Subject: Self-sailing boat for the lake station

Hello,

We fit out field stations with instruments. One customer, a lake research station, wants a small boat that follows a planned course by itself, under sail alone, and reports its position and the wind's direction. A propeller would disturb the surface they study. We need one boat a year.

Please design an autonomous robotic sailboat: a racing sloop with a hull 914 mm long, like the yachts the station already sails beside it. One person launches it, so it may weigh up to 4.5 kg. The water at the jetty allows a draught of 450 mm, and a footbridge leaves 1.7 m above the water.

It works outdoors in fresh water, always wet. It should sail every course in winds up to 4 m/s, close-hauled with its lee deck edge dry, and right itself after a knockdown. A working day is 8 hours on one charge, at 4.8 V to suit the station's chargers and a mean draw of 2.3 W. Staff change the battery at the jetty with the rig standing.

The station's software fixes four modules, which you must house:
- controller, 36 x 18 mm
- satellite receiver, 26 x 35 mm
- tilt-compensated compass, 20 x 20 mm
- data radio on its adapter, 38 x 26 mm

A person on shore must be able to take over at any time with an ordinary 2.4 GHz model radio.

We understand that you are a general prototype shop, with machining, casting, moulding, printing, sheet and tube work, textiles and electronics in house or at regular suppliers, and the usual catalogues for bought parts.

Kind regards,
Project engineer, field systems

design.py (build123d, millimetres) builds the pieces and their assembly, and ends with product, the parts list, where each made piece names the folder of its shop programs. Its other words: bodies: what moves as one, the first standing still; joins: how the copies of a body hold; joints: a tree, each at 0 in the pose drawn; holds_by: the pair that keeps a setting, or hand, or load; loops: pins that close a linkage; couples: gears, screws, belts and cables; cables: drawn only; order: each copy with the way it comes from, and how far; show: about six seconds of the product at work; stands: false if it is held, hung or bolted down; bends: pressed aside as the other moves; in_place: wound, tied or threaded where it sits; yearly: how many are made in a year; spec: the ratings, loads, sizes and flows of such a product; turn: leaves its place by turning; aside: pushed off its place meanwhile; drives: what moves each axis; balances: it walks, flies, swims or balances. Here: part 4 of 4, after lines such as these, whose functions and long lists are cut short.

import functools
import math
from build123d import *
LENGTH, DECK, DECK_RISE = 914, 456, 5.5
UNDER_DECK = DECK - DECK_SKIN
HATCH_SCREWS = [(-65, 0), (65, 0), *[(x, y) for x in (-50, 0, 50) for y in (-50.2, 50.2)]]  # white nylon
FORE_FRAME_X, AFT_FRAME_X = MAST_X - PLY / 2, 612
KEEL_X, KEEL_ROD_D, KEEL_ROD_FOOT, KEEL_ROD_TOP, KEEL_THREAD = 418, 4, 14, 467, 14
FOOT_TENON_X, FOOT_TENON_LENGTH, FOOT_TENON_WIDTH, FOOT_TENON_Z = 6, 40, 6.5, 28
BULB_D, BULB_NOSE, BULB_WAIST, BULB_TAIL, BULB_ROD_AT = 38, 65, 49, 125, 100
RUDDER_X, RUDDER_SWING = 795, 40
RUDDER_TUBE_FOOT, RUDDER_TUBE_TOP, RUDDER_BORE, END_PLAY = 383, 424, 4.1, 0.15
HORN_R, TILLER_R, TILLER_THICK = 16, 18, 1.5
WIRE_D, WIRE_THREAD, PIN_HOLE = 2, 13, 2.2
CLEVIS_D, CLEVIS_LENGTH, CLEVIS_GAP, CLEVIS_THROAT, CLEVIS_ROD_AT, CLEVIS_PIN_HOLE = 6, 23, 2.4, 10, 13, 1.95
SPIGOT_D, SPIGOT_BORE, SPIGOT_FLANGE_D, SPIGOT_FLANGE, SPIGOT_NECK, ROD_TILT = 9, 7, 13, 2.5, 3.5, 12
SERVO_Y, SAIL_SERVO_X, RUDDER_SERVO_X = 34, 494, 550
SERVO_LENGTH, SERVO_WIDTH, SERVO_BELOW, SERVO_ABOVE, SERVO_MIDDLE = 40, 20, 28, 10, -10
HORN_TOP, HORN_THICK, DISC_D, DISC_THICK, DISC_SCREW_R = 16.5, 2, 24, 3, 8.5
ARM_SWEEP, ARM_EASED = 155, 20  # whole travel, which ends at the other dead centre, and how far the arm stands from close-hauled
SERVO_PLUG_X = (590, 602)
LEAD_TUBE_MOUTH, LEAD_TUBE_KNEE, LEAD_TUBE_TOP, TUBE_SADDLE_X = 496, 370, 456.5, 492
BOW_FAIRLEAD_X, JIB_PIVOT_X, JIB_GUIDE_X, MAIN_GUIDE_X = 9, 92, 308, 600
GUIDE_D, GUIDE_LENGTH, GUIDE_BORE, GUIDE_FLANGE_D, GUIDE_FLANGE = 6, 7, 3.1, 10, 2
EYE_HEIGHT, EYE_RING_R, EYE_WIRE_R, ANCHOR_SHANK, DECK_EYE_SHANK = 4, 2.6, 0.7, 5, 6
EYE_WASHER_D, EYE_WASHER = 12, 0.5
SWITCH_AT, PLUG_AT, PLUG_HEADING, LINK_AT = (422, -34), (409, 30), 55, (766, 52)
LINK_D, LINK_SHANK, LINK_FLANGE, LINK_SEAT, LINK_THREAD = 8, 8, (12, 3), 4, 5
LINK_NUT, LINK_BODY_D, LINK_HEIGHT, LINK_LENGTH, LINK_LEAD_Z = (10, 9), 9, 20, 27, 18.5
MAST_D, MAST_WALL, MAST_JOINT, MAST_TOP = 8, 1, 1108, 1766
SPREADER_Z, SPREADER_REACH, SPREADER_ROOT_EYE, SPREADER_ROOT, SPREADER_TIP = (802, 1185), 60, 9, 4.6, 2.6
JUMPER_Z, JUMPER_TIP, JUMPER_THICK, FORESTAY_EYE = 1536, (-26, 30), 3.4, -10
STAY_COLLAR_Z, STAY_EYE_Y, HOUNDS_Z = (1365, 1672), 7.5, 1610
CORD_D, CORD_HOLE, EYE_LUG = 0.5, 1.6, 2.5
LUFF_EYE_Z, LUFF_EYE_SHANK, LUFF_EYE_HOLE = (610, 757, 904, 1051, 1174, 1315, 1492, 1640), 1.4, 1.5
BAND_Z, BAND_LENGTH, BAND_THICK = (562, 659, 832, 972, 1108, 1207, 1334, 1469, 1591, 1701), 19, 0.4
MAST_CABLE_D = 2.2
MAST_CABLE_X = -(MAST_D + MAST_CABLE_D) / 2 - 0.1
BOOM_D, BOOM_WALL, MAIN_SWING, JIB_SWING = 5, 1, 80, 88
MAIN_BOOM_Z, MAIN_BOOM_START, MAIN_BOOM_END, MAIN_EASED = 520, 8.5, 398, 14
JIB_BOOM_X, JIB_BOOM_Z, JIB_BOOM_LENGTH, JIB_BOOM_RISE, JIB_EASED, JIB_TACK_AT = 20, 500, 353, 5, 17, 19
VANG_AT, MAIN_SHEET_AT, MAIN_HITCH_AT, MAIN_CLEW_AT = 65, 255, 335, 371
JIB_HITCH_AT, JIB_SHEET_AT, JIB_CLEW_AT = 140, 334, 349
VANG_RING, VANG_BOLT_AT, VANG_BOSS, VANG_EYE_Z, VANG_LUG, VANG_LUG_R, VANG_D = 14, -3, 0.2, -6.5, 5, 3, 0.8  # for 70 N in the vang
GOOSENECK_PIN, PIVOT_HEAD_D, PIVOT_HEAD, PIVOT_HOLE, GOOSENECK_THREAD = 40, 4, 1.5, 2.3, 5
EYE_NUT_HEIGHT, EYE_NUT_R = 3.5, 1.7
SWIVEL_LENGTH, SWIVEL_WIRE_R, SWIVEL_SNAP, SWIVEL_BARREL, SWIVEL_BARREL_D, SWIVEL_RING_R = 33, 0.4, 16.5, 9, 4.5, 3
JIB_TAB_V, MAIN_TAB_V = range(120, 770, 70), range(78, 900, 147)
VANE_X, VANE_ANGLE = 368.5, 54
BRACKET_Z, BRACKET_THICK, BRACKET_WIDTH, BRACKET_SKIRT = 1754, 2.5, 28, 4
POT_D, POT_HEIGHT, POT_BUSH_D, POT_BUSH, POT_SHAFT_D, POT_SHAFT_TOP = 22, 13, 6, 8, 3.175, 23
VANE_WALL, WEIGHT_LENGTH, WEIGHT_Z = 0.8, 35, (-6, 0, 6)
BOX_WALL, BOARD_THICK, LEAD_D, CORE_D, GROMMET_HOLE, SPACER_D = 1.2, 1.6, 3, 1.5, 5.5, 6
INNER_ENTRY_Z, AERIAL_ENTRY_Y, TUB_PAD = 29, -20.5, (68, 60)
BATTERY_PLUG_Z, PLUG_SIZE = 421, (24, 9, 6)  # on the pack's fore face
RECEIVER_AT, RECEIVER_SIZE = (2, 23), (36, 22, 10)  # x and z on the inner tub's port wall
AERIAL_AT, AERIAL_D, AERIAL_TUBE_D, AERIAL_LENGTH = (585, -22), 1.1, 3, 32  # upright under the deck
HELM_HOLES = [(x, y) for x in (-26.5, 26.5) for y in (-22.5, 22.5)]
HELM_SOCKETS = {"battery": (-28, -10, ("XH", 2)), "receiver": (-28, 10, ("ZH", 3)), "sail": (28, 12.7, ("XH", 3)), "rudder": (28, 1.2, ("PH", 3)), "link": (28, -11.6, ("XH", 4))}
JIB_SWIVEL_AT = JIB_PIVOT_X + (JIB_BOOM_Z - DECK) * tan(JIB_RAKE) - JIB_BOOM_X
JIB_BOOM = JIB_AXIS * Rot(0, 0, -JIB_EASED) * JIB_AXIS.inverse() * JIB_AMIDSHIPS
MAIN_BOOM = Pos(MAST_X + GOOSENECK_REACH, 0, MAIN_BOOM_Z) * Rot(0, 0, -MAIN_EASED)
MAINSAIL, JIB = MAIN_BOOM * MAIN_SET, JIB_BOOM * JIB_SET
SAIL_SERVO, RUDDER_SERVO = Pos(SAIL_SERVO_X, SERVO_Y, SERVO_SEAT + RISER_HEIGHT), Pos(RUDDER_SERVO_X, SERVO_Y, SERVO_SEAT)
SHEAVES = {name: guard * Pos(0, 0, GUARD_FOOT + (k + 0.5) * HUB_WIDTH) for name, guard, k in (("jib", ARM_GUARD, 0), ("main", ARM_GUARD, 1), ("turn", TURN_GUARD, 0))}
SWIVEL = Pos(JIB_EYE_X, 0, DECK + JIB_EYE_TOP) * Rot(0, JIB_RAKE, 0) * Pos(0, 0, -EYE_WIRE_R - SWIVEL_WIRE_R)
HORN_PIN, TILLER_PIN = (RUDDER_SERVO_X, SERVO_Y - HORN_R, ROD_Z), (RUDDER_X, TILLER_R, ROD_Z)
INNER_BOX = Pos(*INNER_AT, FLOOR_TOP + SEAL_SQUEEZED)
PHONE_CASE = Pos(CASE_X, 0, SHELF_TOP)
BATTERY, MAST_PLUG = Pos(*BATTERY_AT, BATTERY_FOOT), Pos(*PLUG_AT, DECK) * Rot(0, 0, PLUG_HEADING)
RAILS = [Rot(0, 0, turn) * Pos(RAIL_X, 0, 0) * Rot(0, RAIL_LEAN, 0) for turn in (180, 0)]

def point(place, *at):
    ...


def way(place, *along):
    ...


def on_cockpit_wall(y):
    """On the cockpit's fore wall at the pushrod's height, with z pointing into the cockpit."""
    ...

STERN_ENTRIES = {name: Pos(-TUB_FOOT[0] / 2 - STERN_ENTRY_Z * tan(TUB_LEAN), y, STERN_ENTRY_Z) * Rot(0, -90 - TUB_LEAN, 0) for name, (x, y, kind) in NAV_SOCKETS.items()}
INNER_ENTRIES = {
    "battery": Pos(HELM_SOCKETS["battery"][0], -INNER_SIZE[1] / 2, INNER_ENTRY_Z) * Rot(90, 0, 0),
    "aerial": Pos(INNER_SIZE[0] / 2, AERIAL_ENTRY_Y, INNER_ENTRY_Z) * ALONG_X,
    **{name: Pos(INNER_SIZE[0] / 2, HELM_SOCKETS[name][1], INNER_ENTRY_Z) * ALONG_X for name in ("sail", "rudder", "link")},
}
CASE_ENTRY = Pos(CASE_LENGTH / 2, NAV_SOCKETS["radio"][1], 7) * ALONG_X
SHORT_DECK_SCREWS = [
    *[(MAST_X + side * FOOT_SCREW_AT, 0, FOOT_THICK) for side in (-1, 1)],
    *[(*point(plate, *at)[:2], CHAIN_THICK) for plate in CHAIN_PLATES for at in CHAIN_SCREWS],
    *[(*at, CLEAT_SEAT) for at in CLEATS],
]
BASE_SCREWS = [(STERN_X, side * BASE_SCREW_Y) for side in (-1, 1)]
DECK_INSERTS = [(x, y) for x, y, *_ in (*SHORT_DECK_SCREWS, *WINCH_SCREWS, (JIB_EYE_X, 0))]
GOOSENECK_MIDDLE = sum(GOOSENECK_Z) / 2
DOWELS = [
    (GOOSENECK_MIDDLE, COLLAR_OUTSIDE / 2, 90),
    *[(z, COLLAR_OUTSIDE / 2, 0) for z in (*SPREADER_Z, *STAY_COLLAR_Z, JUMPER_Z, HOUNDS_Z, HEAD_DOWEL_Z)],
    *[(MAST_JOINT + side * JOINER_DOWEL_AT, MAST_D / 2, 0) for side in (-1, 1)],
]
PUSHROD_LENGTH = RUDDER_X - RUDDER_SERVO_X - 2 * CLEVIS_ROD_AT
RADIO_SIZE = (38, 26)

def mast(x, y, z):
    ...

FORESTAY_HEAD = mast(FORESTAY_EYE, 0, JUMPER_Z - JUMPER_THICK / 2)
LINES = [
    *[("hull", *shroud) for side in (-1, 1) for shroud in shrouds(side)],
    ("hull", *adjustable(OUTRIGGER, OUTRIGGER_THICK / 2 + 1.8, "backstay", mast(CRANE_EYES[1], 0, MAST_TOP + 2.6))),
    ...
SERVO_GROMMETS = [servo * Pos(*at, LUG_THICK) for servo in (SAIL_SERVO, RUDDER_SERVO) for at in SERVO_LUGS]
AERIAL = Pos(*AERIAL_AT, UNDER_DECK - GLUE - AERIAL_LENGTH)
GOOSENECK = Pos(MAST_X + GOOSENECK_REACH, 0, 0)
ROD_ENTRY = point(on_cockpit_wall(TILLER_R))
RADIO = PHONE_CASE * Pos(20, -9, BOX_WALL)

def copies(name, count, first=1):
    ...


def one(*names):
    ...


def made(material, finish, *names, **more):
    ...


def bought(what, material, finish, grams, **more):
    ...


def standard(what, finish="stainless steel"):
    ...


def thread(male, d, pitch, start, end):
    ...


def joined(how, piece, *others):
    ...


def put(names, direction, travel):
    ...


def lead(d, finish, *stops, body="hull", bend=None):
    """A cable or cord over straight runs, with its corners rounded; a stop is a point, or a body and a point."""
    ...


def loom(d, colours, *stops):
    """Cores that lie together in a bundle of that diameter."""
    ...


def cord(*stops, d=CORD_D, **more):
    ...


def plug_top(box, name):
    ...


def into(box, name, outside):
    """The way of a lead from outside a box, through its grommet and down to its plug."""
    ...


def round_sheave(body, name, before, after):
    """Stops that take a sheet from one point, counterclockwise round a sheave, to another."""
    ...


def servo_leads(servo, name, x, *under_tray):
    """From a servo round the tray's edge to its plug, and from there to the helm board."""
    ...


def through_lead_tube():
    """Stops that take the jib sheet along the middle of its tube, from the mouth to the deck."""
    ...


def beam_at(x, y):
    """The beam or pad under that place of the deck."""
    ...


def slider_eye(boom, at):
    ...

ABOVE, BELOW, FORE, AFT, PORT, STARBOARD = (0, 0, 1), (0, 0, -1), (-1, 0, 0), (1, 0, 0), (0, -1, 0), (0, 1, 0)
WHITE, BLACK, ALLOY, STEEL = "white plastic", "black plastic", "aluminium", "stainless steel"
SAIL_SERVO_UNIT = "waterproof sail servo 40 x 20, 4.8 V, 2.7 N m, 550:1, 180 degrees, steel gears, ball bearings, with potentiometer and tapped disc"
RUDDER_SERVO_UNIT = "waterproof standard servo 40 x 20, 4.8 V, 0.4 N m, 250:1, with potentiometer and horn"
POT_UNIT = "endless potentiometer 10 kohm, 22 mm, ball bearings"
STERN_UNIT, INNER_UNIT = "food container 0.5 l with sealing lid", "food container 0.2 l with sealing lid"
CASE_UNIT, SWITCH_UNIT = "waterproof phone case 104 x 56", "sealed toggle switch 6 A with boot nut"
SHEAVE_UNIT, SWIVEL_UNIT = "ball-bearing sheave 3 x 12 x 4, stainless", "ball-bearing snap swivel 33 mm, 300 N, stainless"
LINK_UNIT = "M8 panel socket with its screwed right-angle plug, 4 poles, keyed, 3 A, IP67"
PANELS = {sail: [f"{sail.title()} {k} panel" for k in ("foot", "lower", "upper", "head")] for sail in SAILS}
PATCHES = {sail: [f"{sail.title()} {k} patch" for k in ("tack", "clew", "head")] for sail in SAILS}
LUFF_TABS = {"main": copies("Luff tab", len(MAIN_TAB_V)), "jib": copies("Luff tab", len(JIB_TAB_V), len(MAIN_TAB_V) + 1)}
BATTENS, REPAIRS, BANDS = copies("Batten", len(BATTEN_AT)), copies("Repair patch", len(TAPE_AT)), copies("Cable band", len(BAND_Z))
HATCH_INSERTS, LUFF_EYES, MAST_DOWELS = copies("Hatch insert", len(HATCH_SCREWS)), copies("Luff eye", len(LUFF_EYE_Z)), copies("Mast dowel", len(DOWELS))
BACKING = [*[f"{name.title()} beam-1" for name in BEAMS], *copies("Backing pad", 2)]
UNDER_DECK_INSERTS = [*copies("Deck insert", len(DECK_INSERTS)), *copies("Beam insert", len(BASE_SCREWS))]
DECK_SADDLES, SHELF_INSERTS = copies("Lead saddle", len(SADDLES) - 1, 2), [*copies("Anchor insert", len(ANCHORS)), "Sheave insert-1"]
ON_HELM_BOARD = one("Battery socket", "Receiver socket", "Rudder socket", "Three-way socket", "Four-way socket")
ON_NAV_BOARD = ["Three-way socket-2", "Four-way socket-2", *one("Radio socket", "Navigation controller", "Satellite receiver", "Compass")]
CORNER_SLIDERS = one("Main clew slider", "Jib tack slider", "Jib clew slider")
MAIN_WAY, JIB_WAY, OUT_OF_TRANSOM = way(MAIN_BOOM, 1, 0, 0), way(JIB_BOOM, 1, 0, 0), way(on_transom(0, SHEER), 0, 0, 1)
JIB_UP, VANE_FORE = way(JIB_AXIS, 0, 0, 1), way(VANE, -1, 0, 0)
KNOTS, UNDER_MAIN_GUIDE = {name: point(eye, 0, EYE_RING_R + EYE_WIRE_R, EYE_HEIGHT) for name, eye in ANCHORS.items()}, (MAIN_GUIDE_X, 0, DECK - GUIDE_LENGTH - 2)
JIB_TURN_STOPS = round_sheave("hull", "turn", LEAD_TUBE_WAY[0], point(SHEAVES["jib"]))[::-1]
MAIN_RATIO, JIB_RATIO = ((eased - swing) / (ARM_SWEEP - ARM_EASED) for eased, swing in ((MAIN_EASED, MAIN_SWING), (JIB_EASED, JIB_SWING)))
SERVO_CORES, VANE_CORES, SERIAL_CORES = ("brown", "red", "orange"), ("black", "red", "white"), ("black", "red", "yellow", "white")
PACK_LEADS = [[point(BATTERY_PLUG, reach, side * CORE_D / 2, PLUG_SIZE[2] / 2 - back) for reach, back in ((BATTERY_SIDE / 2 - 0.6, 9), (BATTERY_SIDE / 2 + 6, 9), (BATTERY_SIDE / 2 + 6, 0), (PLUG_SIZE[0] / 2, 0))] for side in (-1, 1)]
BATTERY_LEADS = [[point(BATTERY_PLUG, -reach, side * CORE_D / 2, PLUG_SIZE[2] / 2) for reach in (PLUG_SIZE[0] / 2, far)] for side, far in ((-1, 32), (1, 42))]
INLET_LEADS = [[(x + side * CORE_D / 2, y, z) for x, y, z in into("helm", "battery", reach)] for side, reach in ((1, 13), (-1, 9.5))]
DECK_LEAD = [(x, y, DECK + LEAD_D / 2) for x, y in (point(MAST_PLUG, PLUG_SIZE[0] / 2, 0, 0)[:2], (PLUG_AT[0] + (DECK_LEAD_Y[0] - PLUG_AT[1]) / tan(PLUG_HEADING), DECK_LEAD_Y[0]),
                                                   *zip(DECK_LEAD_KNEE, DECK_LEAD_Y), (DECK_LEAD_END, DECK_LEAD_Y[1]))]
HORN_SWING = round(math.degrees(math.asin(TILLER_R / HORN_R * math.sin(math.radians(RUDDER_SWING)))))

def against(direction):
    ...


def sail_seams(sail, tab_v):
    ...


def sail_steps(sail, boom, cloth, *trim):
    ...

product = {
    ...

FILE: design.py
    "pieces": {
        **made("ABS", WHITE, "Hull shell", "Deck", "Inwale", "Hatch cover", "Hatch coaming", "Spray shield", "Tube doubler", "Bow beam", "Mast beam", "Sheet beam", "Stern beam", "Backing pad", "Tub pad",
               "Sheet shelf", "Lead saddle"),
        **made("ABS", BLACK, "Keel cap"),
        **made("foam", "black foam", "Hatch gasket", "Tub seal"),
        **made("plywood", "plywood", "Mast frame", "Aft frame", "Floor", "Servo tray"),
        **made("PA12", WHITE, "Keel trunk", "Keel fin", "Rudder blade", "Tube block", "Boot spigot", "Sheave guard", "Sensor bracket", "Wind vane", "Case shelf", "Jib tack slider", "Jib swivel",
               "Servo riser", "Battery well"),
        **made("PA12", BLACK, "Winch", "Cleat", "Bow fairlead", "Mast step", "Gooseneck collar", "Spreader", "Jumper strut", "Hounds collar", "Stay collar", "Masthead crane",
               "Bowsie", "Boom jaw", "Vang fitting", "Boom slider", "Main clew slider", "Jib clew slider", "Boom cap", "Stern base"),
        **made("brass C360", "dark grey paint", "Ballast bulb", threads=[thread(False, 4, 0.7, (0, 0, FOOT_TENON_Z - BULB_D / 2), (0, 0, KEEL_ROD_FOOT - 1.5 - BULB_D / 2))]),
        **made("brass C260", "brass", "Rudder tube", "Keel tube", "Tiller arm"),
        **made("brass C360", "brass", "Tiller collar", "Cockpit drain"),
        **made("stainless steel 316", STEEL, "Rudder stock", "Chain plate", "Sheet guide", "Lead tube"),
        **made("stainless steel 316", STEEL, "Keel rod", threads=[thread(True, 4, 0.7, (0, 0, z), (0, 0, z + KEEL_THREAD)) for z in (0, KEEL_ROD_TOP - KEEL_ROD_FOOT - KEEL_THREAD)]),
        **made("stainless steel 316", STEEL, "Pushrod", threads=[thread(True, 2, 0.4, (0, 0, z), (0, 0, z + WIRE_THREAD)) for z in (0, PUSHROD_LENGTH - WIRE_THREAD)]),
        **made("stainless steel 316", STEEL, "Gooseneck pin", threads=[thread(True, 2, 0.4, (0, 0, -GOOSENECK_PIN), (0, 0, GOOSENECK_THREAD - GOOSENECK_PIN))]),
        **made("aluminium 6061-T6", "grey anodised aluminium", "Lower mast", "Upper mast", "Main boom", "Jib boom", "Vane coupler"),
        **made("aluminium 6061-T6", ALLOY, "Mast joiner"),
        **made("aluminium 6061-T6", "black anodised aluminium", "Vane shaft"),
        **made("aluminium 5052-H32", "#efe6d6 paint", "Stern rail"),
        **made("aluminium 5052-H32", "grey anodised aluminium", "Sail arm"),
        **made("fabric", "#e4e6f2 fabric", *PANELS["main"], *PANELS["jib"]),

        **made("fabric", "#cfc8b6 fabric", *PATCHES["main"], *PATCHES["jib"]),
        **made("fabric", "#8a90a6 fabric", "Repair patch"),
        **made("fabric", "white fabric", "Luff tab"),
        **made("PET", "#b9b2ac plastic", "Batten"),
        **made("FR4", "green plastic", "Helm board"),
        **made("FR4", "red plastic", "Navigation board"),
        "Sail servo": bought(SAIL_SERVO_UNIT, "PA6-GF30", BLACK, 62),
        "Sail servo disc": bought(SAIL_SERVO_UNIT, "aluminium 6061-T6", ALLOY, 6, threads=[thread(False, 2, 0.4, (x, 0, HORN_TOP), (x, 0, HORN_TOP - DISC_THICK)) for x in (-DISC_SCREW_R, DISC_SCREW_R)]),
        "Rudder servo": bought(RUDDER_SERVO_UNIT, "PA6-GF30", BLACK, 40),
        "Rudder servo horn": bought(RUDDER_SERVO_UNIT, "PA6-GF30", WHITE, 3),
        "Servo grommet": bought("servo mounting grommet", "rubber EPDM", "black rubber", 0.1),
        "Cable grommet": bought("sealing grommet for a 3 mm cable", "rubber EPDM", "black rubber", 0.2),
        "Pushrod boot": bought("pushrod bellows for a 2 mm rod and a 9 mm spigot, 30 mm stroke", "rubber EPDM", "black rubber", 1.5),
        "Sheave": bought(SHEAVE_UNIT, "stainless steel 316", STEEL, 1.5),
        "Sheave hub": bought(SHEAVE_UNIT, "stainless steel 316", STEEL, 0.4),
        "Snap swivel": bought(SWIVEL_UNIT, "stainless steel 316", STEEL, 1.1),
        "Swivel ring": bought(SWIVEL_UNIT, "stainless steel 316", STEEL, 0.2),
        "Luff eye": bought("split pin ISO 1234 1.6 x 12", "stainless steel 316", STEEL, 0.15),
        "Gooseneck nut": bought("eye nut M2", "stainless steel 316", STEEL, 0.4, threads=[thread(False, 2, 0.4, (0, 0, 0), (0, 0, EYE_NUT_HEIGHT - 0.2))]),
        "Clevis": bought("nylon clevis M2 for a 2 mm pin", "PA6", BLACK, 0.6, threads=[thread(False, 2, 0.4, (CLEVIS_LENGTH, 0, 0), (CLEVIS_THROAT, 0, 0))]),
        "Drain bung": bought("drain bung 6 mm", "rubber EPDM", "black rubber", 0.4),
        "Vane potentiometer": bought(POT_UNIT, "PBT-GF30", "#6f7470 plastic", 13, threads=[thread(True, POT_BUSH_D, 0.75, (0, 0, 0), (0, 0, POT_BUSH))]),
        "Potentiometer shaft": bought(POT_UNIT, "stainless steel 316", STEEL, 2),
        "Bush nut": bought("bush nut M6 x 0.75", "stainless steel 316", STEEL, 0.6, threads=[thread(False, POT_BUSH_D, 0.75, (0, 0, 0), (0, 0, 2))]),
        "Main switch": bought(SWITCH_UNIT, "PBT-GF30", "red plastic", 4, threads=[thread(True, 6, 0.75, (0, 0, 0), (0, 0, 7))]),
        "Switch boot": bought(SWITCH_UNIT, "silicone", "black rubber", 2, threads=[thread(False, 6, 0.75, (0, 0, 0), (0, 0, 6.5))]),
        **{name: bought("sealed in-line connector, 3 poles, keyed, 3 A", "PA6", BLACK, 3) for name in ("Mast plug", "Servo plug")},
        "Battery plug": bought("sealed in-line connector, 2 poles, keyed, 5 A", "PA6", BLACK, 3),
        "Deck socket": bought(LINK_UNIT, "PA6", BLACK, 3, threads=[thread(True, LINK_D, 0.5, (0, 0, 0), (0, 0, -LINK_SHANK)), thread(True, LINK_D, 1, (0, 0, LINK_SEAT - 1), (0, 0, LINK_SEAT + LINK_THREAD))]),
        "Link plug": bought(LINK_UNIT, "PA6", BLACK, 4, threads=[thread(False, LINK_D, 1, (0, 0, LINK_SEAT), (0, 0, LINK_SEAT + LINK_THREAD))]),
        "Socket nut": bought("panel nut M8 x 0.5", "stainless steel 316", STEEL, 1.2, threads=[thread(False, LINK_D, 0.5, (0, 0, 0), (0, 0, 3))]),
        "Cable band": bought("self-amalgamating tape 19 mm", "rubber EPDM", "black rubber", 0.3),
        "Stern tub": bought(STERN_UNIT, "copolyester", "clear", 44),
        "Stern lid": bought(STERN_UNIT, "TPE", "#5fb0c4 plastic", 36),
        "Stern lid window": bought(STERN_UNIT, "PP", "clear", 6),
        "Box tie": bought("cable tie 4.5 x 200, two joined", "PA6", "#3f78c0 plastic", 2.5, flexible=True),
        "Inner tub": bought(INNER_UNIT, "copolyester", "clear", 22),
        "Inner lid": bought(INNER_UNIT, "PP", "#5fb0c4 plastic", 9),
        "Phone case": bought(CASE_UNIT, "PC", "#d5d6da plastic", 15),
        "Phone case lid": bought(CASE_UNIT, "PC", "#d5d6da plastic", 10),
        "Case strap": bought("hook-and-loop strap 19 mm", "fabric", "black fabric", 2),
        "Battery strap": bought("hook-and-loop strap 19 mm, short", "fabric", "black fabric", 2),
        "Battery pack": bought("NiMH battery pack, 4 cells 4/3 A two by two, 4.8 V 4.5 Ah, with a 5 A resettable fuse, sealed in a shrink sleeve", "PVC", "#8fbf8a plastic", 245),
        "Radio receiver": bought("2.4 GHz hobby radio receiver, 6 channels, sum signal, coaxial aerial, 4.8 V 0.15 W", "ABS", BLACK, 9),
        "Aerial tube": bought(f"aerial tube {AERIAL_TUBE_D} x {AERIAL_LENGTH}", "PA6", WHITE, 0.2),
        "Data radio": bought("XBee data radio module on its adapter, 3.3 V 0.15 W", "FR4", "blue plastic", 9),
        "Navigation controller": bought("Teensy 3.2 controller module on socket strips, 3.3 V 0.12 W", "FR4", "green plastic", 6),
        "Satellite receiver": bought("GPS module, 66 channels, 10 Hz, with patch antenna, 3.3 V 0.08 W", "FR4", "blue plastic", 9),
        "Compass": bought("tilt-compensated compass module HMC6343, 3.3 V 0.02 W", "FR4", "red plastic", 2),
        "Battery socket": bought("JST XH socket and plug, 2 poles, 3 A", "PA6", WHITE, 0.4),
        "Receiver socket": bought("JST ZH socket and plug, 3 poles, 1 A", "PA6", WHITE, 0.2),
        "Rudder socket": bought("JST PH socket and plug, 3 poles, 2 A", "PA6", WHITE, 0.3),
        "Radio socket": bought("JST PH socket and plug, 4 poles, 2 A", "PA6", WHITE, 0.4),
        "Three-way socket": bought("JST XH socket and plug, 3 poles, 3 A", "PA6", WHITE, 0.5),
        "Four-way socket": bought("JST XH socket and plug, 4 poles, 3 A", "PA6", WHITE, 0.6),
        "Short spacer": bought("nylon spacer 6 x 3.2 x 5", "PA6", WHITE, 0.1),
        "Long spacer": bought("nylon spacer 6 x 3.2 x 25", "PA6", WHITE, 0.6),
        **{name: bought(f"eye bolt M2 x {shank}", "stainless steel 316", STEEL, 0.5, threads=[thread(True, 2, 0.4, (0, 0, 0), (0, 0, -shank))])
           for name, shank in (("Eye bolt", ANCHOR_SHANK), ("Deck eye", DECK_EYE_SHANK))},
        "Eye washer": bought(f"large nylon washer {PIN_HOLE} x {EYE_WASHER_D} x {EYE_WASHER}", "PA6", "#d9d2bc plastic", 0.1),
        "Clevis pin": bought("grooved pin DIN 1472 2 x 6", "stainless steel 316", STEEL, 0.15),
        **{name: standard("INSERT M3x4", "brass") for name in ("Hatch insert", "Beam insert", "Sheave insert")},
        **{name: standard("INSERT M2x4", "brass") for name in ("Deck insert", "Slider insert", "Anchor insert")},
        "Hatch screw": {**standard("ISO7045 M3x8", WHITE), "material": "PA6"},
        "Hatch washer": standard("NYLON M3", WHITE),
        "Keel O-ring": standard("ORING 4x1.5", "black rubber"),
        **{name: standard(what) for name, what in {
            "Base screw": "ISO7045 M3x10", "Sheave bolt": "ISO7045 M3x16", "Sheave screw": "ISO7045 M3x8", "Sheave nut": "ISO10511 M3", "Keel washer": "ISO7089 M4", "Keel nut": "ISO10511 M4",
            "Set screw": "ISO4026 M3x3", "Tiller screw": "ISO4026 M3x4", "Slider screw": "ISO4026 M2x5", "Vane weight": f"ISO2338 4x{WEIGHT_LENGTH}", "Servo screw": "ISO7045 M2x12", "Arm screw": "ISO7045 M2x6",
            "Deck screw": "ISO7045 M2x8", "Winch screw": "ISO7045 M2x16", "Step bolt": "ISO7045 M2x16", "Step nut": "ISO10511 M2", "Jaw bolt": "ISO7045 M2x12", "Jaw nut": "ISO10511 M2", "Mast dowel": "ISO2338 2x6",
            "Riser screw": "ISO7045 M2x20", "Vang bolt": "ISO7045 M2x12", "Vang nut": "ISO10511 M2", "Anchor nut": "ISO4032 M2",
            "Clevis nut": "ISO4032 M2", "Servo nut": "ISO4032 M2", "Floor nut": "ISO4032 M3", "Short board screw": "ISO7045 M3x20", "Long board screw": "TAPPING 2.9x38"}.items()},
    },
    "bodies": {
        "hull": one("Hull shell"),
        "sail arm": [*one("Sail servo disc", "Sail arm", "Sheave guard", "Sheave bolt", "Sheave nut"), *copies("Sheave hub", 2), *copies("Arm screw", 2)],
        **{f"{name} sheave": [f"Sheave-{k}"] for k, name in enumerate(SHEAVES, 1)},
        "main boom": [*one("Boom jaw", "Jaw bolt", "Jaw nut", "Main boom", "Vang fitting", "Vang bolt", "Vang nut", "Main clew slider", "Slider insert", "Slider screw", "Boom cap", *PANELS["main"], *PATCHES["main"]),
                      *copies("Boom slider", 2), *BATTENS, *REPAIRS, *LUFF_TABS["main"], "Bowsie-11"],
        "jib boom": [*one("Jib boom", "Jib swivel", "Jib tack slider", "Jib clew slider", "Swivel ring", *PANELS["jib"], *PATCHES["jib"]),
                     *copies("Slider insert", 2, 2), *copies("Slider screw", 2, 2), *copies("Boom slider", 2, 3), *copies("Boom cap", 2, 2), *LUFF_TABS["jib"], "Bowsie-12"],
        "rudder horn": one("Rudder servo horn"),
        "pushrod": [*one("Pushrod", "Clevis nut"), *copies("Clevis", 2), *copies("Clevis pin", 2)],
        "rudder": one("Rudder blade", "Rudder stock", "Tiller collar", "Tiller arm", "Tiller screw"),
        "vane": [*one("Potentiometer shaft", "Vane coupler", "Vane shaft", "Spray shield", "Wind vane"), *copies("Vane weight", len(WEIGHT_Z)), "Set screw-1"],
    },
    # Set screws, arm screws, eye bolts, the eye nut and the bush nut go in with thread locker; other plain nuts are jam nuts, or sit in sealant or glue
    "joins": [
        *joined("glue", "Hull shell-1", *one("Inwale", "Deck", "Mast frame", "Aft frame", "Keel trunk", "Tube block", "Rudder tube", "Cockpit drain")),
        *joined("glue", "Tube block-1", *one("Rudder tube", "Cockpit drain")),
        *joined("glue", "Deck-1", *one("Inwale", "Mast frame", "Aft frame", "Hatch coaming", "Keel cap", "Tube doubler", "Cockpit drain", "Bow fairlead", "Boot spigot", "Case shelf", "Socket nut"), *copies("Sheet guide", 2), *BACKING, *DECK_SADDLES),
        *joined("glue", "Mast frame-1", "Floor-1", "Servo tray-1", "Mast beam-1"),
        *joined("glue", "Aft frame-1", "Floor-1", "Servo tray-1", "Sheet beam-1", "Sheet shelf-1"),
        *joined("glue", "Lead tube-1", *one("Mast frame", "Sheet guide", "Lead saddle")),
        *joined("glue", "Sheet shelf-1", *one("Lead saddle", "Aerial tube")),
        *joined("glue", "Servo tray-1", "Servo riser-1", *copies("Servo nut", len(SERVO_GROMMETS))),
        *joined("glue", "Floor-1", *copies("Floor nut", len(HELM_HOLES))),
        # Screwed fittings are bedded in sealant, and their screws carry the load
        *joined("glue", "Deck-1", *one("Mast step", "Stern base"), *copies("Chain plate", 2), *copies("Winch", 2), *copies("Cleat", 2)),
        *joined("glue", "Keel tube-1", "Keel trunk-1", "Keel cap-1"),
        *joined("glue", "Rudder tube-1", "Tube doubler-1"),
        *joined("glue", "Floor-1", "Keel trunk-1", "Tub pad-1", "Battery well-1"),
        # The plugs, the receiver and the radio sit on adhesive foam tape, and peel off again
        ["Battery plug-1", "Battery pack-1", "glue"], ["Mast plug-1", "Deck-1", "glue"], *joined("glue", "Servo tray-1", *copies("Servo plug", 2)),
        ["Radio receiver-1", "Inner tub-1", "glue"], ["Data radio-1", "Phone case-1", "glue"],
        *joined("glue", "Keel fin-1", "Ballast bulb-1", "Keel rod-1"),
        # The knurled inserts are melted in with a hot tip
        *joined("press", "Hatch coaming-1", *HATCH_INSERTS), *[[slider, f"Slider insert-{k}", "press"] for k, slider in enumerate(CORNER_SLIDERS, 1)],
        *[[beam_at(*at), name, "press"] for name, at in zip(UNDER_DECK_INSERTS, [*DECK_INSERTS, *BASE_SCREWS])], *joined("press", "Sheet shelf-1", *SHELF_INSERTS),
        *joined("glue", "Mast joiner-1", "Lower mast-1", "Upper mast-1"),
        *joined("glue", "Lower mast-1", *one("Gooseneck collar", "Spreader")),
        *joined("glue", "Upper mast-1", "Spreader-2", *copies("Stay collar", 2), *one("Jumper strut", "Hounds collar", "Sensor bracket", "Masthead crane")),
        *[[name, "Lower mast-1" if z <= MAST_JOINT else "Upper mast-1", how]
          for names, heights, how in ((BANDS, BAND_Z, "tie"), (LUFF_EYES, LUFF_EYE_Z, "glue"), (MAST_DOWELS, [z for z, *_ in DOWELS], "glue")) for name, z in zip(names, heights)],
        ["Deck eye-1", "Snap swivel-1", "linked"], ["Jib swivel-1", "Swivel ring-1", "linked"],
        *joined("glue", "Main boom-1", "Boom cap-1", *copies("Boom slider", 2)),
        *joined("glue", "Jib boom-1", "Jib swivel-1", *copies("Boom slider", 2, 3), *copies("Boom cap", 2, 2)),
        *sail_seams("main", MAIN_TAB_V), *sail_seams("jib", JIB_TAB_V),
        *[[batten, f"{panel}-1", "glue"] for batten, panel in zip(BATTENS, PANELS["main"])],
        *joined("glue", "Main head panel-1", *REPAIRS),
        # Each corner is lashed with a few turns of cord through its eyelet
        *joined("sew", "Main foot panel-1", "Boom jaw-1", "Main clew slider-1"),
        *joined("sew", "Jib foot panel-1", "Jib tack slider-1", "Jib clew slider-1"),
        *joined("glue", "Vane shaft-1", *one("Vane coupler", "Spray shield", "Wind vane")),
        *joined("glue", "Stern base-1", *copies("Stern rail", 2)),
        *joined("tie", "Box tie-1", *copies("Stern rail", 2)),
        *joined("tie", "Phone case-1", *copies("Case strap", 2)),
        *joined("tie", "Case shelf-1", *copies("Case strap", 2)),
        *joined("tie", "Battery strap-1", "Battery pack-1", "Battery well-1"),
        *joined("solder", "Helm board-1", *ON_HELM_BOARD),
        *joined("solder", "Navigation board-1", *ON_NAV_BOARD),
        # The grommets are buttoned into their walls; the crimped contacts are threaded through them and then latched in their plugs, and sealant fills them round the cores
        *joined("press", "Inner tub-1", *copies("Cable grommet", 5)),
        *joined("press", "Stern tub-1", *copies("Cable grommet", 3, 6)),
        ["Phone case-1", "Cable grommet-9", "press"],
        # The bung and the boot's cuff are pushed on and pulled off by hand, and the pins hold by their grooves
        ["Hull shell-1", "Drain bung-1", "press"], ["Boot spigot-1", "Pushrod boot-1", "press"], ["Clevis-1", "Clevis pin-1", "press"], ["Clevis-2", "Clevis pin-2", "press"],
        ["Hatch coaming-1", "Hatch gasket-1", "glue"], ["Rudder blade-1", "Rudder stock-1", "glue"], *joined("glue", "Wind vane-1", *copies("Vane weight", len(WEIGHT_Z))),
        ["Tiller collar-1", "Tiller arm-1", "solder"], ["Clevis-1", "Pushrod-1", "glue"],
    ],
    "joints": [
        {"name": "sail arm", "type": "hinge", "on": "hull", "moves": "sail arm", "at": point(SAIL_SERVO, 0, 0, SERVO_ABOVE), "axis": ABOVE, "range": [-ARM_EASED, ARM_SWEEP - ARM_EASED]},
        *[{"name": f"{name} sheave", "type": "hinge", "on": "hull" if name == "turn" else "sail arm", "moves": f"{name} sheave", "at": point(place), "axis": ABOVE} for name, place in SHEAVES.items()],
        # The wind pushes each boom out to leeward, on either side, as far as its sheet lets it
        {"name": "main boom", "type": "hinge", "on": "hull", "moves": "main boom", "at": point(GOOSENECK, 0, 0, GOOSENECK_MIDDLE), "axis": ABOVE, "range": [MAIN_EASED - MAIN_SWING, MAIN_EASED + MAIN_SWING], "holds_by": "load"},
        {"name": "jib boom", "type": "hinge", "on": "hull", "moves": "jib boom", "at": point(SWIVEL, 0, 0, SWIVEL_SNAP + SWIVEL_BARREL - 3), "axis": JIB_UP, "range": [JIB_EASED - JIB_SWING, JIB_EASED + JIB_SWING], "holds_by": "load"},
        {"name": "rudder servo", "type": "hinge", "on": "hull", "moves": "rudder horn", "at": point(RUDDER_SERVO, 0, 0, SERVO_ABOVE), "axis": ABOVE, "range": [-HORN_SWING, HORN_SWING]},
        {"name": "pushrod", "type": "hinge", "on": "rudder horn", "moves": "pushrod", "at": HORN_PIN, "axis": ABOVE, "range": [-HORN_SWING - 4, HORN_SWING + 4]},
        # The servo puts the rudder over by its swing; the two degrees more are for setting the pushrod
        {"name": "rudder", "type": "hinge", "on": "hull", "moves": "rudder", "at": (RUDDER_X, 0, RUDDER_TUBE_TOP - 20), "axis": ABOVE, "range": [-RUDDER_SWING - 2, RUDDER_SWING + 2]},
        {"name": "vane", "type": "hinge", "on": "hull", "moves": "vane", "at": (VANE_X, 0, BRACKET_Z), "axis": ABOVE, "holds_by": "load"},
    ],
    "loops": [{"between": ["pushrod", "rudder"], "at": TILLER_PIN, "axis": ABOVE}],
    # Close-hauled the sheets hold the main at 8 and the jib at 12 degrees, and right out at 80 and 88.
    "couples": [
        {"follows": "main boom", "drive": "sail arm", "ratio": MAIN_RATIO, "cable": True},
        {"follows": "jib boom", "drive": "sail arm", "ratio": JIB_RATIO, "cable": True},
    ],
    "bends": [["Pushrod boot-1", "Pushrod-1"]],
    # In 5 m/s of wind the booms pull with 0.52 and 0.20 N m. The arm has a dead centre near each end: that asks 0.19 N m close-hauled, 0.46 on a broad reach and 0.08 on a run;
    # the cords' friction makes the most 0.66 to haul and 0.32 to hold. The servo is rated at a third of its stall torque, and the helm board measures its current:
    # above the rating for 20 s, or twice it for 2 s, it eases right out, where the rating holds to 16 m/s; if the current stays up, it switches the servo off.
    # The rudder servo is rated at a third of stall too: hard over at 1.2 m/s, the balanced blade's 7 N ask 0.04 N m of it, and 0.06 with the boot and the greased tube
    "drives": [
        {"joint": "sail arm", "by": ["Sail servo-1", "Sail servo disc-1"], "rated": 0.9, "peak": 2.7, "speed": 130, "brake": False},
        {"joint": "rudder servo", "by": ["Rudder servo-1", "Rudder servo horn-1"], "rated": 0.13, "peak": 0.4, "speed": 300, "brake": False},
    ],
    # It floats, kept upright by its ballast; ashore it is held or laid down
    "balances": True,
    "stands": False,
    # Rails
    #   4.8 V, 3 A: battery pack with its own 5 A fuse -> keyed plug -> main switch, which stops everything -> 3 A fuse and reverse guard on the helm board.
    #     Sail servo (1.8 A at stall, through a 20 milliohm shunt and a switching transistor), rudder servo (0.8 A) and radio receiver (behind a 0.2 A fuse of its own):
    #     a three-core lead each, to the helm board's pulse outputs and input, in plugs of 3, 2 and 1 A that fit no other socket.
    #     The sail servo's own lead ends in the pin half of its in-line plug and the rudder servo's in the socket half, so that these can't be crossed either.
    #     The four-core link lead takes this rail, behind a 0.5 A fuse, and a serial pair through the deck socket to the navigation board.
    #   3.3 V, 20 mA: regulator on the helm board, for its controller and watchdog.
    #   3.3 V, 150 mA: regulator on the navigation board, for its controller, satellite receiver and compass;
    #     for the vane potentiometer, through 220 ohms that hold a short to 15 mA, by three cores down the mast to an analogue input; and for the data radio, by a four-core lead.
    #   Under sail: electronics 0.18 A, rudder servo 0.06 A and sail servo 0.19 A, for a mean 0.28 N m round a course (half the time beating, a third reaching, the rest running);
    #     8 hours take 3.4 of the pack's 4.5 Ah, and 3.6 if the servo holds its 0.32 N m on a broad reach throughout.
    "cables": [
        *[lead(CORE_D, f"{colour} rubber", *stops) for colour, stops in zip(("red", "black"), PACK_LEADS)],
        lead(CORE_D, "red rubber", *BATTERY_LEADS[0], (SWITCH_AT[0] + 2.5, -52, 422), (SWITCH_AT[0] + 2.5, SWITCH_AT[1], 426), (SWITCH_AT[0] + 2.5, SWITCH_AT[1], UNDER_DECK - 14)),
        lead(CORE_D, "red rubber", (SWITCH_AT[0] - 2.5, SWITCH_AT[1], UNDER_DECK - 14), (SWITCH_AT[0] - 2.5, SWITCH_AT[1], 418), (SWITCH_AT[0] - 2.5, -66, 413), *INLET_LEADS[0]),
        lead(CORE_D, "black rubber", *BATTERY_LEADS[1], *INLET_LEADS[1]),
        *loom(MAST_CABLE_D, SERVO_CORES, *[point(INNER_BOX, *at) for at in ((RECEIVER_AT[0] - RECEIVER_SIZE[0] / 2, -27, 30), (-23, -27, 30), (-23, 0, 32), (*HELM_SOCKETS["receiver"][:2], 32))],
              plug_top("helm", "receiver")),
        lead(AERIAL_D, "grey rubber", point(INNER_BOX, RECEIVER_AT[0] + RECEIVER_SIZE[0] / 2, -27, INNER_ENTRY_Z), point(INNER_BOX, 25, -27, INNER_ENTRY_Z),
             *[point(INNER_BOX * INNER_ENTRIES["aerial"], 0, 0, reach) for reach in (-9, 7)], point(AERIAL, 0, -11, -4.5), point(AERIAL, 0, 0, -4.5), point(AERIAL, 0, 0, AERIAL_LENGTH)),
        *servo_leads(SAIL_SERVO, "sail", SERVO_PLUG_X[0], (515, SERVO_Y, 400), (515, 53, 395), (SERVO_PLUG_X[0], 53, 395)),
        *servo_leads(RUDDER_SERVO, "rudder", SERVO_PLUG_X[1], (SERVO_PLUG_X[1], SERVO_Y, 391)),
        *loom(LEAD_D, SERIAL_CORES, *into("helm", "link", 48)[::-1], (700, 20, 400), (*LINK_AT, 418), (*LINK_AT, DECK - LINK_SHANK)),
        lead(LEAD_D, "red rubber", *[(LINK_AT[0] + LINK_LENGTH - LINK_NUT[0] / 2 + reach, LINK_AT[1], DECK + LINK_LEAD_Z) for reach in (0, 12)], (804, 28, 502), *into("nav", "link", 18)),
        *loom(MAST_CABLE_D, VANE_CORES, (VANE_X - POT_D / 2 - 2.5, 0, BRACKET_Z - 6.5), (VANE_X - 25, 0, BRACKET_Z - 6.5), (VANE_X - 22, 0, BRACKET_Z - 24), mast(MAST_CABLE_X, 0, BRACKET_Z - 30),
              mast(MAST_CABLE_X, 0, DECK + 26), mast(-10, 0, DECK + 17), mast(-9, 10, DECK + 9), mast(0, 14, DECK + 4), *[point(MAST_PLUG, -reach, 0, PLUG_SIZE[2] / 2) for reach in (19, PLUG_SIZE[0] / 2)]),
        lead(LEAD_D, "red rubber", *DECK_LEAD, (806, 30, 478), (804, 6, 492), *into("nav", "vane", 22)),
        *loom(LEAD_D, SERIAL_CORES, point(RADIO, RADIO_SIZE[0] / 2, -4, 7 - BOX_WALL), point(PHONE_CASE * CASE_ENTRY, 0, 0, 14), (826, -13, 476), (806, -13, 492), *into("nav", "radio", 20)),
        # Sheets of braided polyethylene: each from its anchor round a sheave on the arm and back, so that they move twice as far as it does;
        # each is set to length by a hitch at the last slider on its boom. Knots and hitches are left out
        cord(KNOTS["main"], *round_sheave("sail arm", "main", UNDER_MAIN_GUIDE, KNOTS["main"])[::-1], UNDER_MAIN_GUIDE, (MAIN_GUIDE_X, 0, DECK + GUIDE_FLANGE + 2),
             *[("main boom", slider_eye(MAIN_BOOM, at)) for at in (MAIN_SHEET_AT, MAIN_HITCH_AT)]),
        cord(KNOTS["jib"], *round_sheave("sail arm", "jib", KNOTS["jib"], JIB_TURN_STOPS[0][1]), *JIB_TURN_STOPS, *through_lead_tube(),
             (JIB_GUIDE_X, 0, DECK + GUIDE_FLANGE + 2), *[("jib boom", slider_eye(JIB_BOOM, at)) for at in (JIB_SHEET_AT, JIB_HITCH_AT)]),
        # The lines with bowsies, the jumper stays, and the forestay, which the backstay sets up
        *[cord(*stops, body=body, d=VANG_D if body == "main boom" else CORD_D) for body, _, stops in LINES],
        *[cord(mast(0, s * STAY_EYE_Y, STAY_COLLAR_Z[0] + 1.3), mast(JUMPER_TIP[0], s * JUMPER_TIP[1], JUMPER_Z), mast(0, s * STAY_EYE_Y, STAY_COLLAR_Z[1] - 1.3)) for s in (-1, 1)],
        cord(*[mast(JUMPER_TIP[0], s * (JUMPER_TIP[1] - 1.9), JUMPER_Z) for s in (-1, 1)]),
        cord(("jib boom", point(JIB, 0, 0, 8)), FORESTAY_HEAD),
    ],
    "order": [
        # Leads are laid before the deck goes on, and the sheets are rove through the hatchway; the stays are set up with their bowsies once the mast is stepped
        {"put": ["Hull shell-1"]},
        put(one("Keel trunk", "Tube block"), ABOVE, 110),
        {"group": "framing", "steps": [{"put": ["Mast frame-1"]}, put(one("Floor", "Servo tray"), AFT, 20), put("Aft frame-1", AFT, 20),
                                       put([*copies("Servo nut", 8), *copies("Floor nut", 4)], BELOW, 8), put(one("Tub pad", "Servo riser", "Battery well"), ABOVE, 30)]},
        put("@framing", ABOVE, 110),
        put(one("Keel tube", "Rudder tube"), ABOVE, 100),
        put("Inwale-1", ABOVE, 30),
        put("Drain bung-1", OUT_OF_TRANSOM, 15),
        {"group": "sail servo", "steps": [{"put": one("Sail servo", "Sail servo disc")}, put(copies("Servo grommet", 4), BELOW, 10)]},
        {"group": "rudder servo", "steps": [{"put": one("Rudder servo", "Rudder servo horn")}, put(copies("Servo grommet", 4, 5), BELOW, 10)]},
        put("@sail servo", ABOVE, 80), put("@rudder servo", ABOVE, 80), put([*copies("Riser screw", 4), *copies("Servo screw", 4)], ABOVE, 25), put(copies("Servo plug", 2), ABOVE, 50),
        {"group": "helm board", "steps": [{"put": ["Helm board-1"]}, put(ON_HELM_BOARD, ABOVE, 15)]},
        {"group": "inner tub", "steps": [{"put": ["Inner tub-1"]}, put("Cable grommet-1", PORT, 10), put(copies("Cable grommet", 4, 2), AFT, 10)]},
        put(copies("Tub seal", 4, 5), ABOVE, 80), put("@inner tub", ABOVE, 80), put(copies("Short spacer", 4), ABOVE, 50), put("@helm board", ABOVE, 70), put(copies("Short board screw", 4), ABOVE, 50),
        put("Radio receiver-1", ABOVE, 40), put("Inner lid-1", ABOVE, 40),
        {"group": "sheet shelf", "steps": [{"put": ["Sheet shelf-1"]}, put(SHELF_INSERTS, BELOW, 10), put(["Anchor nut-1", "Sheave guard-2", "Lead saddle-1"], ABOVE, 10), put(copies("Eye bolt", 2), ABOVE, 10),
                                           put(["Sheave-3", "Sheave hub-3"], ABOVE, 15), put("Sheave screw-1", ABOVE, 15)]},
        {"put": ["@sheet shelf"], "path": [[-6, 0, 0], [0, 0, 30]]}, put("Aerial tube-1", ABOVE, 40),
        {"put": ["Lead tube-1"], "path": [[FORE_FRAME_X - LEAD_TUBE_MOUTH - 2, 0, 0], [0, 0, 30]]},
        {"group": "sail arm", "steps": [{"put": ["Sail arm-1"]}, put("Sheave guard-1", ABOVE, 10), *[put([f"Sheave-{k}", f"Sheave hub-{k}"], ABOVE, 15) for k in (1, 2)],
                                        put("Sheave bolt-1", ABOVE, 20), put("Sheave nut-1", BELOW, 10)]},
        put("@sail arm", ABOVE, 30), put(copies("Arm screw", 2), ABOVE, 10),
        {"group": "deck", "steps": [
            {"put": ["Deck-1"]},
            put(BACKING, BELOW, 20), put(UNDER_DECK_INSERTS, BELOW, 10),
            put([*one("Hatch coaming", "Bow fairlead", "Eye washer", "Mast step", "Mast plug", "Deck socket", "Stern base"), "Sheet guide-2", *copies("Chain plate", 2), *copies("Winch", 2), *copies("Cleat", 2)], ABOVE, 20),
            put([*HATCH_INSERTS, "Deck eye-1"], ABOVE, 10), put("Boot spigot-1", way(on_cockpit_wall(TILLER_R), 0, 0, 1), 10),
            put([*copies("Deck screw", len(SHORT_DECK_SCREWS)), *copies("Winch screw", 2), *copies("Base screw", 2)], ABOVE, 50),
            put(one("Socket nut", "Main switch"), BELOW, 20), put("Switch boot-1", ABOVE, 20)]},
        put("@deck", ABOVE, 60),
        put(one("Keel cap", "Sheet guide", "Cockpit drain", "Tube doubler"), ABOVE, 70), put(DECK_SADDLES, ABOVE, 10),
        {"group": "keel", "steps": [{"put": ["Ballast bulb-1"]}, put("Keel rod-1", ABOVE, 30), put("Keel fin-1", ABOVE, 445)]},

        put("@keel", BELOW, 125), put("Keel O-ring-1", ABOVE, 15), put("Keel washer-1", ABOVE, 15), put("Keel nut-1", ABOVE, 15),
        {"put": ["Pushrod-1"], "turn": {"at": ROD_ENTRY, "axis": PORT, "angle": ROD_TILT}, "path": [way(Rot(0, -ROD_TILT, 0), 80, 0, 0)]},
        {"put": ["Clevis-1"], "path": [[0, -12, 0], [-10, 0, 0], [0, 0, 45]], "aside": {"Pushrod-1": [12, 0, 0]}}, put("Clevis pin-1", ABOVE, 10),
        put("Pushrod boot-1", AFT, 155),
        put("Clevis nut-1", AFT, 14), put("Clevis-2", AFT, 14),
        {"group": "tiller", "steps": [{"put": ["Tiller collar-1"]}, put("Tiller arm-1", ABOVE, 15)]},
        {"put": ["@tiller"], "path": [[0, -9, 0], [0, 0, 40]]},
        {"group": "rudder", "steps": [{"put": ["Rudder blade-1"]}, put("Rudder stock-1", ABOVE, 75)]},
        put("@rudder", BELOW, 60), put("Tiller screw-1", FORE, 10), put("Clevis pin-2", ABOVE, 10),
        put("Battery pack-1", ABOVE, 110), {"put": ["Battery strap-1"], "in_place": "threaded"}, put("Battery plug-1", ABOVE, 50),
        put("Case shelf-1", ABOVE, 40),
        {"group": "phone case", "steps": [{"put": ["Phone case-1"]}, put("Cable grommet-9", AFT, 10), put("Data radio-1", ABOVE, 20), put("Phone case lid-1", ABOVE, 10)]},
        put("@phone case", ABOVE, 20),
        {"put": copies("Case strap", 2), "in_place": "wound"},
        *[put(f"Stern rail-{k + 1}", way(rail, 0, 0, 1), 20) for k, rail in enumerate(RAILS)],
        {"group": "stern tub", "steps": [{"put": ["Stern tub-1"]}, put(copies("Cable grommet", 3, 6), way(STERN_ENTRIES["vane"], 0, 0, 1), 10)]},
        put(copies("Tub seal", 4), ABOVE, 10), put("@stern tub", ABOVE, 50), put(copies("Long spacer", 4), ABOVE, 85),
        {"group": "navigation board", "steps": [{"put": ["Navigation board-1"]}, put(ON_NAV_BOARD, ABOVE, 15)]},
        put("@navigation board", ABOVE, 60), put(copies("Long board screw", 4), ABOVE, 90), put(one("Stern lid", "Stern lid window"), ABOVE, 20),
        {"put": ["Box tie-1"], "in_place": "tied"}, put("Link plug-1", ABOVE, 15),
        put("Hatch gasket-1", ABOVE, 10), put("Hatch cover-1", ABOVE, 15), *[put(copies(name, len(HATCH_SCREWS)), ABOVE, 15) for name in ("Hatch washer", "Hatch screw")],
        {"group": "mast", "steps": [
            {"put": ["Lower mast-1"]},
            put("Spreader-1", ABOVE, 320), put("Gooseneck collar-1", BELOW, 75), put("Mast joiner-1", ABOVE, 40), put("Upper mast-1", ABOVE, 40),
            *[put(name, ABOVE, MAST_TOP + 15 - z) for name, z in (("Spreader-2", SPREADER_Z[1]), ("Stay collar-1", STAY_COLLAR_Z[0]), ("Jumper strut-1", JUMPER_Z), ("Hounds collar-1", HOUNDS_Z), ("Stay collar-2", STAY_COLLAR_Z[1]), ("Sensor bracket-1", BRACKET_Z))],
            put("Masthead crane-1", ABOVE, 20), put(one("Vane potentiometer", "Potentiometer shaft"), BELOW, 30), put("Bush nut-1", ABOVE, 25),
            put(MAST_DOWELS[:1], STARBOARD, 10), put([*MAST_DOWELS[1:], *LUFF_EYES], AFT, 15), {"put": BANDS, "in_place": "wound"},
            put("Boom jaw-1", MAIN_WAY, 20), put("Gooseneck pin-1", BELOW, 50), put("Gooseneck nut-1", ABOVE, 14)]},
        put("@mast", ABOVE, 20), put("Step bolt-1", PORT, 20), put("Step nut-1", STARBOARD, 8),
        put([*copies("Bowsie", 3), "Bowsie-10"], PORT, 30), put(copies("Bowsie", 6, 4), STARBOARD, 30),
        {"group": "main boom", "steps": [{"put": ["Main boom-1"]}, *[put(name, MAIN_WAY, MAIN_BOOM_END + 10 - at) for name, at in zip(["Vang fitting-1", *copies("Boom slider", 2), "Main clew slider-1"], (VANG_AT, MAIN_SHEET_AT, MAIN_HITCH_AT, MAIN_CLEW_AT))],
                                         put("Boom cap-1", MAIN_WAY, 10), put("Slider insert-1", BELOW, 8), put("Slider screw-1", BELOW, 8),
                                         put("Vang bolt-1", way(MAIN_BOOM, 0, -1, 0), 15), put("Vang nut-1", way(MAIN_BOOM, 0, 1, 0), 8)]},
        put("@main boom", MAIN_WAY, 22), put(["Jaw bolt-1", "Bowsie-11"], way(MAIN_BOOM, 0, -1, 0), 15), put("Jaw nut-1", way(MAIN_BOOM, 0, 1, 0), 8),
        sail_steps("main", MAIN_BOOM, MAINSAIL, *BATTENS, *REPAIRS),
        {"put": ["@main"], "path": [way(MAIN_BOOM, 0, -1, 0), way(MAIN_BOOM, 40, -40, 0)]},
        {"group": "jib boom", "steps": [
            {"put": ["Jib boom-1"]},
            *[put(name, JIB_WAY, JIB_BOOM_LENGTH + 10 - at) for name, at in (("Boom slider-3", JIB_HITCH_AT), ("Boom slider-4", JIB_SHEET_AT), ("Jib clew slider-1", JIB_CLEW_AT))],
            put("Jib swivel-1", against(JIB_WAY), JIB_SWIVEL_AT + 10), put("Jib tack slider-1", against(JIB_WAY), 40), put("Boom cap-2", JIB_WAY, 10), put("Boom cap-3", against(JIB_WAY), 10),
            *[put(copies(name, 2, 2), way(JIB_BOOM, 0, 0, -1), 8) for name in ("Slider insert", "Slider screw")]]},
        put("@jib boom", JIB_UP, 15), {"put": one("Snap swivel", "Swivel ring"), "in_place": "opened"},
        sail_steps("jib", JIB_BOOM, JIB),
        put("@jib", way(JIB_BOOM, 0, -1, 0), 40), put("Bowsie-12", way(JIB_BOOM, 0, 1, 0), 20),
        {"group": "vane", "steps": [{"put": ["Vane coupler-1"]}, put("Vane shaft-1", ABOVE, 15), put("Spray shield-1", ABOVE, 80), put("Wind vane-1", ABOVE, 45), put(copies("Vane weight", len(WEIGHT_Z)), VANE_FORE, 45)]},
        put("@vane", ABOVE, 15), put("Set screw-1", VANE_FORE, 10),
    ],
    "show": [
        {"move": {"vane": -60, "rudder servo": 40}, "seconds": 1},
        {"move": {"sail arm": 120, "vane": -150, "rudder servo": 0}, "seconds": 1.5},
        {"move": {"rudder servo": -40, "vane": -30}, "seconds": 1},
        {"move": {"sail arm": -ARM_EASED, "vane": 25, "rudder servo": 15}, "seconds": 1.5},
        {"move": {"sail arm": 0, "vane": 0, "rudder servo": 0}, "seconds": 1},
    ],
    "spec": {"grams": 3800, "volts": 4.8, "watts": 2.3, "run_hours": 8, "use": "outdoor, wet"},
}
